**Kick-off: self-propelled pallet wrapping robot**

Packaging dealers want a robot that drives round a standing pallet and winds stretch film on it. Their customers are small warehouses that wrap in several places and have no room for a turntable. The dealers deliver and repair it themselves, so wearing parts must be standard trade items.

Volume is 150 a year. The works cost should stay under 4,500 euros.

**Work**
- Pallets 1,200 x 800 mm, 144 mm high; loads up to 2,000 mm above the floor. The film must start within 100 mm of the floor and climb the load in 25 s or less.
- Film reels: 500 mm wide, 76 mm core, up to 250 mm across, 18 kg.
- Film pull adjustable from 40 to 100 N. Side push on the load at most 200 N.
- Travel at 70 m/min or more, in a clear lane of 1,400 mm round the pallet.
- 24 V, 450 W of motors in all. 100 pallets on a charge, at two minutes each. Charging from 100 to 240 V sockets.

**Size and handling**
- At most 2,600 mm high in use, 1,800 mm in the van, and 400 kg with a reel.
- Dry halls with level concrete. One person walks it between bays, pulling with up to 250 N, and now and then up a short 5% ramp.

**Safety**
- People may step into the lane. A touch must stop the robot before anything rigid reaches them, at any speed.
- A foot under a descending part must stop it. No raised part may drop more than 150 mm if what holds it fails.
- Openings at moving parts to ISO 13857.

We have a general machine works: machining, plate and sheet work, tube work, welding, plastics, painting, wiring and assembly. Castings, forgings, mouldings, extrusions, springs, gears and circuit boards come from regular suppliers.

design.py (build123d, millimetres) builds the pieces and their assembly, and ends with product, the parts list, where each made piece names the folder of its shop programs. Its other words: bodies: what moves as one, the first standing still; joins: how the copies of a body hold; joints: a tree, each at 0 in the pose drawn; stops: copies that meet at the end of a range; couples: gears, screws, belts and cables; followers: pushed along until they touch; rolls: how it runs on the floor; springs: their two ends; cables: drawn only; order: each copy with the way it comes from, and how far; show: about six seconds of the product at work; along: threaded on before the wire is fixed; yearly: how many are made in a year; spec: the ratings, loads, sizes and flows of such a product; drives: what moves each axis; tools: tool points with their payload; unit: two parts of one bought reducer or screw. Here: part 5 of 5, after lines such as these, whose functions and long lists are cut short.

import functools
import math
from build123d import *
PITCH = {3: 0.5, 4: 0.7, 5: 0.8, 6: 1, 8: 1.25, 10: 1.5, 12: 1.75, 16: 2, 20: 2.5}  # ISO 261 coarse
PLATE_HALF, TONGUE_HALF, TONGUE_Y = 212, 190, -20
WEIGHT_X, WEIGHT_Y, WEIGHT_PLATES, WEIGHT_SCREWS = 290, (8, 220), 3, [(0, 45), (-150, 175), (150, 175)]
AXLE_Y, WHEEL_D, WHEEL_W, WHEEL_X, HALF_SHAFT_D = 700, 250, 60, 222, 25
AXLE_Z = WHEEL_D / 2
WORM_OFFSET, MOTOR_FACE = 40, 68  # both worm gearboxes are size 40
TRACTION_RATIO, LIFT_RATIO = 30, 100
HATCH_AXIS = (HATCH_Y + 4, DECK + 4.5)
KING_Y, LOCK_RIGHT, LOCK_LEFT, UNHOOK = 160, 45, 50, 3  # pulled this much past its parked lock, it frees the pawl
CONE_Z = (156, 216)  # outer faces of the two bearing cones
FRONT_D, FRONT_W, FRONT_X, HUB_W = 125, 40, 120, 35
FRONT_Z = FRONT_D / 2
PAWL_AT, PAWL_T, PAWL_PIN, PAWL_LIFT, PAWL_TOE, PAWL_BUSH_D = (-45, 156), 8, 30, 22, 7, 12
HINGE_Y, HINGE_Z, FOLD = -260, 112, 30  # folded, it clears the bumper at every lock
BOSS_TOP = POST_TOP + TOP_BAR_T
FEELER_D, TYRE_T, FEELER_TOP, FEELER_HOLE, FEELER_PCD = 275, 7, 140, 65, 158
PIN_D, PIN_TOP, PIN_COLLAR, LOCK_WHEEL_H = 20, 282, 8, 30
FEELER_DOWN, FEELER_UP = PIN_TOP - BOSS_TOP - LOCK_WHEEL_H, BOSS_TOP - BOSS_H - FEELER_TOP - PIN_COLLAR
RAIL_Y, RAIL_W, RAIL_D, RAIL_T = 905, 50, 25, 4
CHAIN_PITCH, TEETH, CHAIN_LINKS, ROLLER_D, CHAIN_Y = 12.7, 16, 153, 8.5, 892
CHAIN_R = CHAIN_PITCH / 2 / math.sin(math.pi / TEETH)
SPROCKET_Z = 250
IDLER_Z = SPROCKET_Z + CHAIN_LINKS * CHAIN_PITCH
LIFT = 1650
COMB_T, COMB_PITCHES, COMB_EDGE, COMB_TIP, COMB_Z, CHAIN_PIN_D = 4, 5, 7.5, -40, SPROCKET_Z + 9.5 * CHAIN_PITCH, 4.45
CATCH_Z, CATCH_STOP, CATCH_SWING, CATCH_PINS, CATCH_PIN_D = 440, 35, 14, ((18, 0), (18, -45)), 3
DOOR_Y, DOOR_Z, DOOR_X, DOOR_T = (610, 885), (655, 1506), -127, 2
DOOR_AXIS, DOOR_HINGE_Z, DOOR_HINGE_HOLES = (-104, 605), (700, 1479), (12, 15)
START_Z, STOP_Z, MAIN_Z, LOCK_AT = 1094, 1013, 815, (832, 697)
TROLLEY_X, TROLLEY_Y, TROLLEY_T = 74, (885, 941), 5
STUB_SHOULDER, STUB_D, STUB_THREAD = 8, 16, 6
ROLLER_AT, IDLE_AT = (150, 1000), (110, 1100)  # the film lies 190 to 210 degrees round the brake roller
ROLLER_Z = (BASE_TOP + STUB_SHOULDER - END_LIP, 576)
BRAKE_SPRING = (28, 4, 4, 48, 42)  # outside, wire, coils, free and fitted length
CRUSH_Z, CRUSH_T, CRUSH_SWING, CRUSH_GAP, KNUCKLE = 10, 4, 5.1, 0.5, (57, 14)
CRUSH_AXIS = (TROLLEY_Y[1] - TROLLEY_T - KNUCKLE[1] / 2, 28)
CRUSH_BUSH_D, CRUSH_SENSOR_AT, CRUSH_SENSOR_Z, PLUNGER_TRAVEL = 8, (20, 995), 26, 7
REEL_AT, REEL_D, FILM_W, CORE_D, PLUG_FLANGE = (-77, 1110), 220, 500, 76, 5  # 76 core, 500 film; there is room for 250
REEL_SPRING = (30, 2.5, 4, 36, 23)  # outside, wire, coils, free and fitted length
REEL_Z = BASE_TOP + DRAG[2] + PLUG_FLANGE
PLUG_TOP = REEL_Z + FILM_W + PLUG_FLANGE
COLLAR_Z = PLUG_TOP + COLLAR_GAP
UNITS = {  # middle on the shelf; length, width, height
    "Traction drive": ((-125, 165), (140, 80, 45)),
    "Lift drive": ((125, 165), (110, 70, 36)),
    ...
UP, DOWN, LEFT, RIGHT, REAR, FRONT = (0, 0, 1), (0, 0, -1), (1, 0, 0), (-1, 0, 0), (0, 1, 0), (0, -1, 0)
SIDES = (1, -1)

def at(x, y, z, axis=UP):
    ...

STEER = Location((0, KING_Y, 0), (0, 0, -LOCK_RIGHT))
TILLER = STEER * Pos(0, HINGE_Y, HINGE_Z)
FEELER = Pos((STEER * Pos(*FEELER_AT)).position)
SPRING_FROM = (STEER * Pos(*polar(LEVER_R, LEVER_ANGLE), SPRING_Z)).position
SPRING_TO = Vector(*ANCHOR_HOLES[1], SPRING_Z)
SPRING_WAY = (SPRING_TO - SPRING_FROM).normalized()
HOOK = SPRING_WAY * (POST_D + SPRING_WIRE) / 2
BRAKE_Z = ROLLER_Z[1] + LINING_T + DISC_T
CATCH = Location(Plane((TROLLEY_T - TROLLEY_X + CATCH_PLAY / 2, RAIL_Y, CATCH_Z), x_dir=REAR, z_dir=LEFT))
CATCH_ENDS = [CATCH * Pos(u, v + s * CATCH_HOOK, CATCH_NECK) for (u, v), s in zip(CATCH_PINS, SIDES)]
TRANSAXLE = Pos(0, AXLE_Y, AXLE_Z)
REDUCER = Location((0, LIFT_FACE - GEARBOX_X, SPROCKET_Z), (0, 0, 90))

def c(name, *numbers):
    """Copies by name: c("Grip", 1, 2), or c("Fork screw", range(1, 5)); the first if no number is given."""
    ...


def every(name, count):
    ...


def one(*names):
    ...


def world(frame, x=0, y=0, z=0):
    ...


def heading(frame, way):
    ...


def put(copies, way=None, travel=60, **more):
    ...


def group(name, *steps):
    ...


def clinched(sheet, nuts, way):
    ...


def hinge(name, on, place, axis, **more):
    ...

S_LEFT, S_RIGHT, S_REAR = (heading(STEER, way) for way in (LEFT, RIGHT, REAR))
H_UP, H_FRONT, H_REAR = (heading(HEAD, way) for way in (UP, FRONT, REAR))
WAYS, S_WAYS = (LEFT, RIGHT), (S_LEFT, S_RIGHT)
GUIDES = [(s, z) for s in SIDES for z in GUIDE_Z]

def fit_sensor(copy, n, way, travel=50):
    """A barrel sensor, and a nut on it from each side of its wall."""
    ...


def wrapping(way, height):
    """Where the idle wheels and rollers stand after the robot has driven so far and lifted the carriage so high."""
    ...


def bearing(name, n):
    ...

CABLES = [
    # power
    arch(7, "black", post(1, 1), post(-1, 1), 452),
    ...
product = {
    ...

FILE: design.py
    "joints": [
        hinge("left wheel", "frame", (WHEEL_X, AXLE_Y, AXLE_Z), LEFT),
        hinge("right wheel", "frame", (-WHEEL_X, AXLE_Y, AXLE_Z), LEFT),
        hinge("traction rotor", "frame", world(TRANSAXLE, 0, -WORM_OFFSET), UP),
        hinge("pawl", "frame", (PAWL_AT[0], TONGUE_Y - 3, PAWL_AT[1]), REAR, range=[0, PAWL_LIFT], after={"steering": -UNHOOK}),
        hinge("steering", "frame", (0, KING_Y, CONE_Z[0]), UP, range=[-UNHOOK, LOCK_RIGHT + LOCK_LEFT], after={"pawl": PAWL_LIFT}, holds_by=one("Parking pawl", "Pawl keeper")),
        *[hinge(f"front wheel {k}", "steering", world(STEER, s * FRONT_X, 0, FRONT_Z), S_LEFT) for k, s in enumerate(SIDES, 1)],
        hinge("tiller", "steering", world(TILLER), S_LEFT, range=[0, FOLD], holds_by=one("Tiller bush", "Fork cheek")),
        hinge("feeler height", "steering", world(FEELER, z=BOSS_TOP), UP, type="screw", pitch=PITCH[PIN_D], range=[-360 * FEELER_DOWN / PITCH[PIN_D], 360 * FEELER_UP / PITCH[PIN_D]],
              after={"feeler lock": 360 * FEELER_DOWN / PITCH[PIN_D]}, holds_by=one("Lock wheel", "Feeler boss")),
        hinge("feeler lock", "feeler height", world(FEELER, z=BOSS_TOP), UP, type="screw", pitch=PITCH[PIN_D], range=[0, 360 * FEELER_DOWN / PITCH[PIN_D]], holds_by=one("Lock wheel", "Feeler boss")),
        hinge("feeler", "feeler height", world(FEELER, z=FEELER_TOP - HUB_W / 2), UP),
        {"name": "lift", "type": "slide", "on": "frame", "moves": "carriage", "at": [-CHAIN_R, CHAIN_Y, COMB_Z], "axis": list(UP), "range": [0, LIFT]},
        hinge("sprocket", "frame", (0, CHAIN_Y, SPROCKET_Z), REAR),
        hinge("lift rotor", "frame", world(REDUCER, 0, -WORM_OFFSET), UP),
        hinge("idler", "frame", (0, CHAIN_Y, IDLER_Z), REAR),
        *[hinge(f"guide wheel {k}", "carriage", (s * (TROLLEY_X + 12), RAIL_Y, z), LEFT) for k, (s, z) in enumerate(GUIDES, 1)],
        hinge("brake roller", "carriage", (*ROLLER_AT, ROLLER_Z[0]), UP),
        hinge("idle roller", "carriage", (*IDLE_AT, ROLLER_Z[0]), UP),
        hinge("reel", "carriage", (*REEL_AT, REEL_Z), UP),
        hinge("upper plug", "carriage", (*REEL_AT, PLUG_TOP), UP),
        hinge("brake nut", "carriage", (*ROLLER_AT, BRAKE_Z + BRAKE_SPRING[4]), UP, type="screw", pitch=PITCH[STUB_D], range=[-540, 900], holds_by=one("Brake nut", "Brake spring")),
        hinge("crush plate", "carriage", (0, *CRUSH_AXIS), LEFT, range=[0, CRUSH_SWING], holds_by="load"),
        hinge("crush switch", "carriage", (*CRUSH_SENSOR_AT, CRUSH_SENSOR_Z), UP, type="slide", range=[0, PLUNGER_TRAVEL]),
        hinge("fall catch", "carriage", world(CATCH, z=PAWL_T / 2), RIGHT, range=[0, CATCH_SWING], after={"lift": 9.5}),
        hinge("hatch", "frame", (0, *HATCH_AXIS), RIGHT, range=[0, 160], holds_by="hand"),
        hinge("door", "frame", (*DOOR_AXIS, DOOR_HINGE_Z[0]), UP, range=[0, 177], after={"door lock": 90}, holds_by="hand"),
        hinge("door lock", "door", (DOOR_X, *LOCK_AT), RIGHT, range=[0, 90], holds_by=one("Lock plug", "Lock barrel")),
    ],
    "stops": [
        {"joint": "pawl", "at": 0, "between": one("Parking pawl", "Pawl dowel")},
        {"joint": "pawl", "at": PAWL_LIFT, "between": one("Parking pawl", "Pawl dowel")},
        {"joint": "steering", "at": -UNHOOK, "between": ["Fork cheek-2", "Steering buffer-1"]},
        {"joint": "steering", "at": LOCK_RIGHT + LOCK_LEFT, "between": ["Fork cheek-1", "Steering buffer-2"]},
        {"joint": "tiller", "at": 0, "between": ["Tiller column-1", "Tiller rest-1"]},
        {"joint": "tiller", "at": FOLD, "between": ["Tiller column-1", "Tiller rest-2"]},
        {"joint": "lift", "at": 0, "between": ["Trolley-1", "Lift buffer-1"]},
        {"joint": "lift", "at": LIFT, "between": ["Trolley-1", "Lift buffer-3"]},
        {"joint": "crush plate", "at": 0, "between": one("Crush plate", "Trolley")},
        {"joint": "crush plate", "at": CRUSH_SWING, "between": one("Crush plate", "Spindle screw")},
        *[{"joint": "crush switch", "at": end, "between": one("Crush plunger", "Crush sensor")} for end in (0, PLUNGER_TRAVEL)],
        *[{"joint": "fall catch", "at": end, "between": ["Catch pawl-1", "Catch screw-2"]} for end in (0, CATCH_SWING)],
        {"joint": "hatch", "at": 0, "between": one("Hatch", "Hood wrap")},
    ],
    "followers": [{"joint": "crush switch", "between": one("Crush plunger", "Crush plate"), "toward": -1}],
    "couples": [
        # the rotor turns with the mean of the two wheels, which differ in a corner
        {"follows": "traction rotor", "drive": "right wheel", "ratio": TRACTION_RATIO, "between": one("Traction rotor", "Half shaft right"), "unit": True},
        # the comb is pinned into one strand of the chain, which feeds 203.2 a turn; the chain is drawn standing still
        {"follows": "sprocket", "drive": "lift", "ratio": 360 / (TEETH * CHAIN_PITCH), "between": one("Drive sprocket", "Chain comb"), "belt": "Lift chain-1"},
        {"follows": "lift rotor", "drive": "sprocket", "ratio": LIFT_RATIO, "between": one("Lift rotor", "Lift shaft"), "unit": True},
        {"follows": "idler", "drive": "sprocket", "ratio": 1, "between": one("Idler sprocket", "Drive sprocket"), "belt": "Lift chain-1"},
    ],
    "drives": [
        # 300 W at 3000 rpm through 30:1 at 73 %: 21 N m, which the differential shares between the wheels
        {"joint": "left wheel", "by": one("Transaxle", "Half shaft left"), "rated": 10.5, "peak": 20, "speed": 600, "brake": True, "with": "right wheel"},
        {"joint": "right wheel", "by": one("Traction motor", "Traction rotor"), "rated": 10.5, "peak": 20, "speed": 600, "brake": True},
        # 150 W at 2500 rpm through 100:1 at 38 %: 21.8 N m on the chain's 32.5 radius. The worm locks itself, and the drive stops the motor by shorting it
        {"joint": "lift", "by": one("Lift motor", "Lift rotor"), "rated": 660, "peak": 1200, "speed": 85},
    ],
    "tools": [{"on": "Reel spindle-1", "at": [*REEL_AT, REEL_Z + FILM_W / 2], "payload_kg": 18}],
    "rolls": {"along": list(FRONT), "wheels": [["left wheel", "Rear tyre-1"], ["right wheel", "Rear tyre-2"]]},
    "springs": [
        {"copy": "Steering spring-1", "from": ["steering", list(SPRING_FROM - HOOK)], "to": ["frame", list(SPRING_TO + HOOK)]},
        {"copy": "Brake spring-1", "from": ["carriage", [*ROLLER_AT, BRAKE_Z]], "to": ["brake nut", [*ROLLER_AT, BRAKE_Z + BRAKE_SPRING[4]]]},
        {"copy": "Reel spring-1", "from": ["carriage", [*REEL_AT, COLLAR_Z - REEL_SPRING[4]]], "to": ["carriage", [*REEL_AT, COLLAR_Z]]},
        {"copy": "Catch spring-1", "from": ["carriage", world(CATCH_ENDS[1])], "to": ["fall catch", world(CATCH_ENDS[0])]},
    ],
    "cables": CABLES,
    "order": [
        put("Base plate-1"), put("Lead gland-1", DOWN),
        put(one("Transaxle", "Half shaft left", "Half shaft right", "Traction motor", "Traction rotor", "Traction brake"), DOWN, 300),
        put(every("Axle bolt", 4), DOWN),
        *[step for k, way in enumerate(WAYS, 1) for step in (
            put(c("Wheel key", k), heading(at(0, 0, 0, way), LEFT), 30), put(c("Rear hub", k) + c("Rear tyre", k), way, 90), put(c("Hub washer", k), way), put(c("Hub nut", k), way))],
        group("kingpin housing", put("Kingpin housing-1"), put(["Kingpin cup-1", "Kingpin cone-1"], DOWN), put("Kingpin seal-1", DOWN), put(["Kingpin cup-2", "Kingpin cone-2"], UP), put("Kingpin seal-2", UP)),
        put("@kingpin housing", UP), put(every("Housing screw", 4), UP),
        *[put(copy, UP, 80) for copy in every("Nose weight", WEIGHT_PLATES)], put(every("Weight screw", 3), UP, 90),
        *[group(f"front wheel {k}", put(c("Front hub", k) + c("Front tyre", k)), put(bearing("Wheel", 2 * k - 1), S_WAYS[k % 2]), put(c("Bearing spacer", k), S_WAYS[k - 1]),
                put(bearing("Wheel", 2 * k), S_WAYS[k - 1])) for k in (1, 2)],
        group("fork", put("Fork web-1"), put("Fork cheek-1", S_LEFT), put("Fork cheek-2", S_RIGHT), put("Pawl keeper-1", S_LEFT)),
        group("steering", put("Steering block-1"), put("Kingpin-1", UP), put("Kingpin dowel-1", S_REAR, 100), put("@fork", UP, 220), put("Front axle-1", S_LEFT, 200),
              put(every("Lead clip", 2), S_RIGHT), put(every("Clip screw", 2), S_RIGHT),
              *[step for k, way in enumerate(S_WAYS, 1) for step in (
                  put(c("Fork screw", 2 * k - 1, 2 * k), way), put(c("Axle sleeve", k), way, 130), put(f"@front wheel {k}", way), put(c("Axle washer", k), way), put(c("Axle screw", k), way))]),
        put("@steering", DOWN, 160), put("Lever spacer-1", UP, 80),
        group("lever", put("Steering lever-1"), put("Spring post-1", UP), put("Post nut-1", DOWN)),
        put("@lever", UP, 80), put("Kingpin washer-1", UP), put("Kingpin nut-1", UP),
        group("anchor", put("Spring anchor-1"), put("Spring post-2", UP), put("Post nut-2", DOWN)),
        put("@anchor", UP), put(every("Anchor screw", 2), UP, 140),
        put(every("Buffer post", 2), DOWN), put(every("Steering buffer", 2), DOWN), put(every("Buffer screw", 2), DOWN, 80),
        put("Pawl dowel-1", FRONT), put("Parking pawl-1", path=[[0, -25, 0], [0, 0, 120]]), put("Pawl bush-1", FRONT), put("Pawl screw-1", FRONT),
        put("Steering spring-1", (SPRING_WAY.Y, -SPRING_WAY.X, 0), 160),
        *[step for k, side in enumerate(("left", "right"), 1) for step in (
            group(f"{side} skirt", put(f"Skirt {side}-1"), put(c("Hood nut", k + 2), FRONT, 20), put(c("Lashing stud", k), WAYS[k - 1]), put(c("Stud screw", k), WAYS[k % 2])),
            put(f"@{side} skirt", UP, 260), put(c("Skirt screw", range(4 * k - 3, 4 * k + 1)), UP))],
        group("bumper", put("Bumper strip-1"), put(one("Bumper rubber", "Bumper switch"), UP, 120)),
        put("@bumper", FRONT, 800),
        *[step for k, way in enumerate(WAYS, 1) for step in (put(c("Bumper clamp", k), way), put(c("Clamp screw", 2 * k - 1, 2 * k), way), put(c("Clamp nut", 2 * k - 1, 2 * k), WAYS[k % 2], 20))],

        group("lift gearmotor", put("Lift bracket-1"), put(one("Lift reducer", "Lift shaft", "Lift motor", "Lift rotor"), FRONT, 120), put(every("Reducer screw", 4), REAR),
              put("Sprocket key-1", RIGHT, 20), put("Drive sprocket-1", REAR), put("Sprocket washer-1", REAR), put("Sprocket screw-1", REAR)),
        put("@lift gearmotor", UP, 300), put(every("Lift foot screw", 2), UP, 300), put(c("Lift buffer", 1, 2), UP),
        clinched("Lower mast left", c("Mast hinge nut", 1, 2), REAR), clinched("Lower partition", every("Guard nut", 8) + every("Carrier nut", 2), FRONT), clinched("Deck angle", c("Hood nut", 1, 2), DOWN),
        group("Lower mast right with nuts", put("Lower mast right-1"), put(c("Mast hinge nut", 3, 4) + every("Door hinge nut", 4), REAR), put("Earth stud-1", FRONT)),
        group("lower mast", put("@Lower mast left with nuts"), put("@Lower mast right with nuts", RIGHT, 150), put("@Lower partition with nuts", REAR), put("Mast flange-1", UP), put(every("Lower rail", 2), REAR),
              put(every("Joint bar", 2), UP), put(every("Rail splice", 2) + one("Trough strip"), REAR, 90), put("Mast foot-1", LEFT), put("Mast foot-2", RIGHT), put("@Deck angle with nuts", FRONT),
              *fit_sensor("Limit sensor-1", 2, FRONT), put("Carrier bracket-1", REAR, 90), put(c("Carrier screw", 1, 2), REAR, 90),
              put(c("Cable clamp", 1, 2), path=[[0, 60, 0], [0, 0, 100], [-120, 0, 0]]),
              *[put(copy, path=[[0, 60, 0], [0, 0, 200], [-120, 0, 0]]) for copy in one("Earth lock washer", "Earth lug", "Earth nut")]),
        put("@lower mast", UP, 320), put(every("Foot bolt", 6), UP, 320), put(c("Grommet", 1, 2), FRONT), put("Small grommet-1", REAR, 100),
        *[group(f"guide wheel {k}", put(bearing("Guide", k)), put(c("Stub axle", k), WAYS[k < 3])) for k in range(1, 5)],
        *[step for k, name in enumerate(("Brake roller", "Idle roller"), 1) for step in (
            group(f"foot {k}", put(c(f"{name} end", 1)), put(bearing("Roller", 2 * k - 1), UP)),
            group(f"head {k}", put(c(f"{name} end", 2)), put(bearing("Roller", 2 * k), DOWN), put(c("Top stub", k), UP), put(c("Thrust washer", k), DOWN), put(c("Thrust screw", k), DOWN)))],
        group("brake roller", put("Brake roller-1"), put("Roller cover-1", UP, 520), put("@foot 1", DOWN), put("@head 1", UP)),
        group("idle roller", put("Idle roller-1"), put("@foot 2", DOWN), put("@head 2", UP)),
        group("brake disc", put("Brake disc-1"), put("Brake lining-1", DOWN)),
        group("carriage top", put("Carriage top-1"), put("Torque pin-1", UP, 90), put("Torque pin nut-1", DOWN, 90), put("Photocell bracket-1", UP), put(every("Photocell screw", 2), UP, 80),
              *fit_sensor("Photocell-1", 5, LEFT)),
        group("catch", put("Catch pawl-1"), put("Catch pin-1", LEFT, 20)),
        group("carriage", put("Trolley-1"), put("Carriage base-1", REAR), put(every("Carriage rib", 2), REAR), put("Crush knuckle-1", FRONT), put("Reel drag-1", UP), put("Trolley grommet-1", REAR), put(c("Cable clamp", 5, 6), REAR),
              *[step for k, way in enumerate(WAYS, 1) for step in (
                  put(f"@guide wheel {2 * k - 1}", way), put(f"@guide wheel {2 * k}", way), put(c("Stub nut", 2 * k - 1, 2 * k), WAYS[k % 2], 30),
                  put(c("Slide pad", 2 * k - 1, 2 * k), way), put(c("Pad screw", 2 * k - 1, 2 * k), WAYS[k % 2], 30))],
              put("Catch anchor pin-1", LEFT, 30), put("@catch", LEFT, 30), put(every("Catch screw", 2), LEFT, 40), put(every("Catch shim", 2), RIGHT, 40), put(every("Catch nut", 2), RIGHT, 40),
              put("Catch spring-1", LEFT, 20), put("Carrier bracket-2", FRONT), put(c("Carrier screw", 3, 4), FRONT),
              put("Chain comb-1", FRONT, 80), put(every("Comb screw", 3), REAR), put(every("Comb nut", 3), FRONT),
              put(every("Foot stub", 2), UP), put(c("Stub nut", 5, 6), DOWN), put("Reel spindle-1", UP), put("Spindle screw-1", DOWN), *fit_sensor(one("Crush sensor", "Crush plunger"), 4, UP),
              put("Crush plate-1", DOWN, 80), *[put(c(name, k), way, 30) for name in ("Crush bush", "Crush screw") for k, way in enumerate(WAYS, 1)],
              put("@brake roller", UP), put("@idle roller", UP), put("@brake disc", UP, 100), put("Brake spring-1", UP, 100), put("Brake nut-1", UP),
              put("@carriage top", UP, 100), put(every("Top screw", 2), REAR), put(every("Top nut", 2), FRONT), put(every("Stub screw", 2), UP)),
        put("@carriage", UP, 1560),
        clinched("Upper mast left", c("Mast hinge nut", 5, 6), REAR), clinched("Upper mast right", c("Mast hinge nut", 7, 8), REAR), clinched("Upper partition", c("Guard nut", range(9, 13)), FRONT),
        group("jack screw", put("Jack screw-1"), put("Jack nut-1", UP, 80)),
        group("upper mast", put("@Upper mast left with nuts"), put("@Upper mast right with nuts", RIGHT, 150), put("@Upper partition with nuts", REAR), put("Head bracket-1", REAR, 80), put("Tension lug-1", REAR, 80),
              put(every("Upper rail", 2), REAR), put(c("Lift buffer", 3, 4), DOWN, 30), put("Idler axle-1", REAR, 120), put("Idler washer-1", FRONT, 30), put("Idler nut-1", FRONT, 30), put("@jack screw", DOWN, 80),
              put(one("Idler sprocket", "Idler race"), REAR), put("Sprocket washer-2", REAR), put("Sprocket screw-2", REAR), *fit_sensor("Limit sensor-2", 3, FRONT)),
        put("@upper mast", UP), put(c("Joint screw", range(1, 5)), LEFT), put(c("Joint screw", range(5, 9)), RIGHT), put("Lift chain-1", in_place="threaded"),
        put(every("Chain guard", 2), path=[[0, 3, 0], [0, 0, 570], [0, 90, 0]]), put(c("Chain guard", range(3, 7)), REAR, 90), put(every("Guard screw", 12), REAR, 100),

        group("release", put(one("Release sleeve", "Release knob")), put("Sensor nut-11", DOWN)),
        group("shelf", put("Shelf-1"), put(every("Shelf nut", 14), DOWN), put(c("Shelf nut", 15, 16), UP), put(c("Shelf nut", 17, 18, 19), REAR),
              put(one(*list(UNITS)[:-1]), UP, 100), put(every("Unit screw", 14), UP, 100), put("Charger-1", DOWN), put(c("Unit screw", 15, 16), DOWN),
              put("Grommet-3", UP), *fit_sensor("Steering sensor-1", 1, REAR), put("@release", UP, 80), put("Sensor nut-12", DOWN)),
        put("Battery tray-1", UP), put("@shelf", UP, 200), put(every("Shelf screw", 2), UP, 250), put(every("Battery pad", 4), UP),
        *[put(c("Battery", k), path=[[0, 0, 100], [350 * s, 0, 0]]) for k, s in enumerate(SIDES, 1)], put("Battery bar-1", UP),
        put(every("Tie rod", 2), UP, 300), put(c("Tie nut", 1, 2), DOWN), put(c("Tie nut", 3, 4), UP),
        group("door", put("Door-1"), put(every("Standoff", 6) + c("Earth stud", 2), RIGHT), put(every("Module nut", 6), LEFT), put(c("Door hinge nut", range(5, 9)), REAR, 20), put("Fascia-1", RIGHT),
              put(every("Speed knob", 2) + one("Start button", "Stop collar", "Display", "Battery gauge", "Mains inlet"), RIGHT),
              put("Stop button-1", RIGHT), put(one("Main switch", "Main knob"), RIGHT), put(one("Lock barrel", "Lock plug"), RIGHT), put(every("Module screw", 6), RIGHT), put(every("Panel nut", 6), LEFT),
              put(c("Cable clamp", 3, 4), LEFT), put("Lock cam-1", LEFT), put("Cam screw-1", LEFT), put("Logic board-1", LEFT), put(every("Board screw", 6), LEFT),
              *[put(f"Earth {name}-2", LEFT) for name in ("lock washer", "lug", "nut")],
              *[put(c("Door hinge", k) + c("Door hinge leaf", k), FRONT) for k in (1, 2)], put(c("Door hinge screw", range(5, 9)), FRONT)),
        put("@door", path=[[0, -1, 0], [0, 0, 17], [-120, 0, 0]]), put(every("Door hinge screw", 4), FRONT),
        *[put(c("Mast hinge", k) + c("Mast hinge leaf", k), FRONT) for k in (1, 2)], put(every("Mast hinge screw", 8), FRONT), put("Mast cap-1", UP), put(every("Cap screw", 2), UP),
        clinched("Hood wrap", every("Hatch hinge nut", 3), DOWN), clinched("Hood side left", c("Hood nut", 5, 6), FRONT), clinched("Hood side right", c("Hood nut", 7, 8), FRONT),
        group("hood", put("@Hood wrap with nuts"), put("@Hood side left with nuts", LEFT), put("@Hood side right with nuts", RIGHT)),
        put("@hood", path=[[0, 0, 38], [0, -950, 0]]), put(every("Nose screw", 3), FRONT), put(c("Hood screw", 1, 2), UP), put(every("Rear panel", 2), REAR, 20), put(c("Hood screw", range(3, 9)), REAR),
        group("hatch", put("Hatch-1"), put(every("Hatch pad", 2) + every("Hatch magnet", 2), FRONT), put(one("Hatch hinge", "Hatch hinge leaf"), UP), put(every("Hatch screw", 3), UP), put(every("Hatch washer", 3), DOWN),
              put(every("Hatch nut", 3), DOWN)),
        put("@hatch", (0, -1, 1), 250), put(every("Hatch hinge screw", 3), UP),

        group("tiller", put("Tiller column-1"), put("Tiller sleeve-1", S_LEFT), put("Head floor-1", H_UP), put("Tiller head-1", H_UP), *[put(c("Handlebar", k), way) for k, way in enumerate(S_WAYS, 1)],
              *[put(c("Tiller bush", k) + c("Grip", k), way, 130) for k, way in enumerate(S_WAYS, 1)], put("Head grommet-1", H_UP, 90), put(one("Tiller button") + every("Tiller button cap", 2), H_FRONT),
              put("Tiller button nut-1", path=[[26 * v for v in H_REAR], [80 * v for v in H_UP]]), put("Head cap-1", H_UP)),
        put("@tiller", heading(STEER, (0, -1, 1)), 150), put("Tiller bolt-1", S_RIGHT, 105), put("Tiller disc pack-1", S_LEFT), put("Tiller washer-1", S_LEFT), put("Tiller nut-1", S_LEFT),
        put(every("Tiller rest", 2), DOWN, 50), put(every("Rest nut", 2), DOWN, 50), put(every("Rest bolt", 2), S_LEFT, 85),
        group("feeler wheel", put("Feeler wheel-1"), put("Feeler tyre-1", UP), put(bearing("Feeler", 2), UP), put("Bearing spacer-3", DOWN), put(bearing("Feeler", 1), DOWN), put("Feeler pin-1", UP),
              put("Feeler washer-1", DOWN), put("Feeler screw-1", DOWN)),
        group("feeler arm", put("Feeler arm-1"), put("Feeler post-1", UP), put("Feeler bar-1", UP), put("Feeler boss-1", UP),
              put("@feeler wheel", DOWN, 130), put("Lock wheel-1", UP, 110), put("Feeler knob-1", UP)),
        put("@feeler arm", DOWN, 320), put(every("Arm bolt", 3), DOWN),
        put("Core plug-1", UP, 600), put("Film reel-1", UP, 620), *[put(copy, UP, 100) for copy in ("Core plug-2", "Reel washer-1", "Reel spring-1", "Reel collar-1")], put("Thumb screw-1", RIGHT),
    ],
    "show": [
        {"move": {"steering": -UNHOOK}, "seconds": 0.2},
        {"move": {"pawl": PAWL_LIFT}, "seconds": 0.2},
        {"move": {"steering": LOCK_RIGHT}, "seconds": 0.8},
        {"move": wrapping(900, LIFT), "seconds": 2.6},
        {"move": {"steering": LOCK_RIGHT + LOCK_LEFT}, "seconds": 0.6},
        {"move": {"steering": LOCK_RIGHT}, "seconds": 0.5},
        {"move": wrapping(1600, 0), "seconds": 2.2},
    ],
    "spec": {
        "grams": 345000,
        "volts": 24, "watts": 450,
        "loads": [{"on": "Idle roller-1", "newtons": 190, "way": list(LEFT)}, {"on": "Feeler tyre-1", "newtons": 160, "way": S_RIGHT}],
    },
}
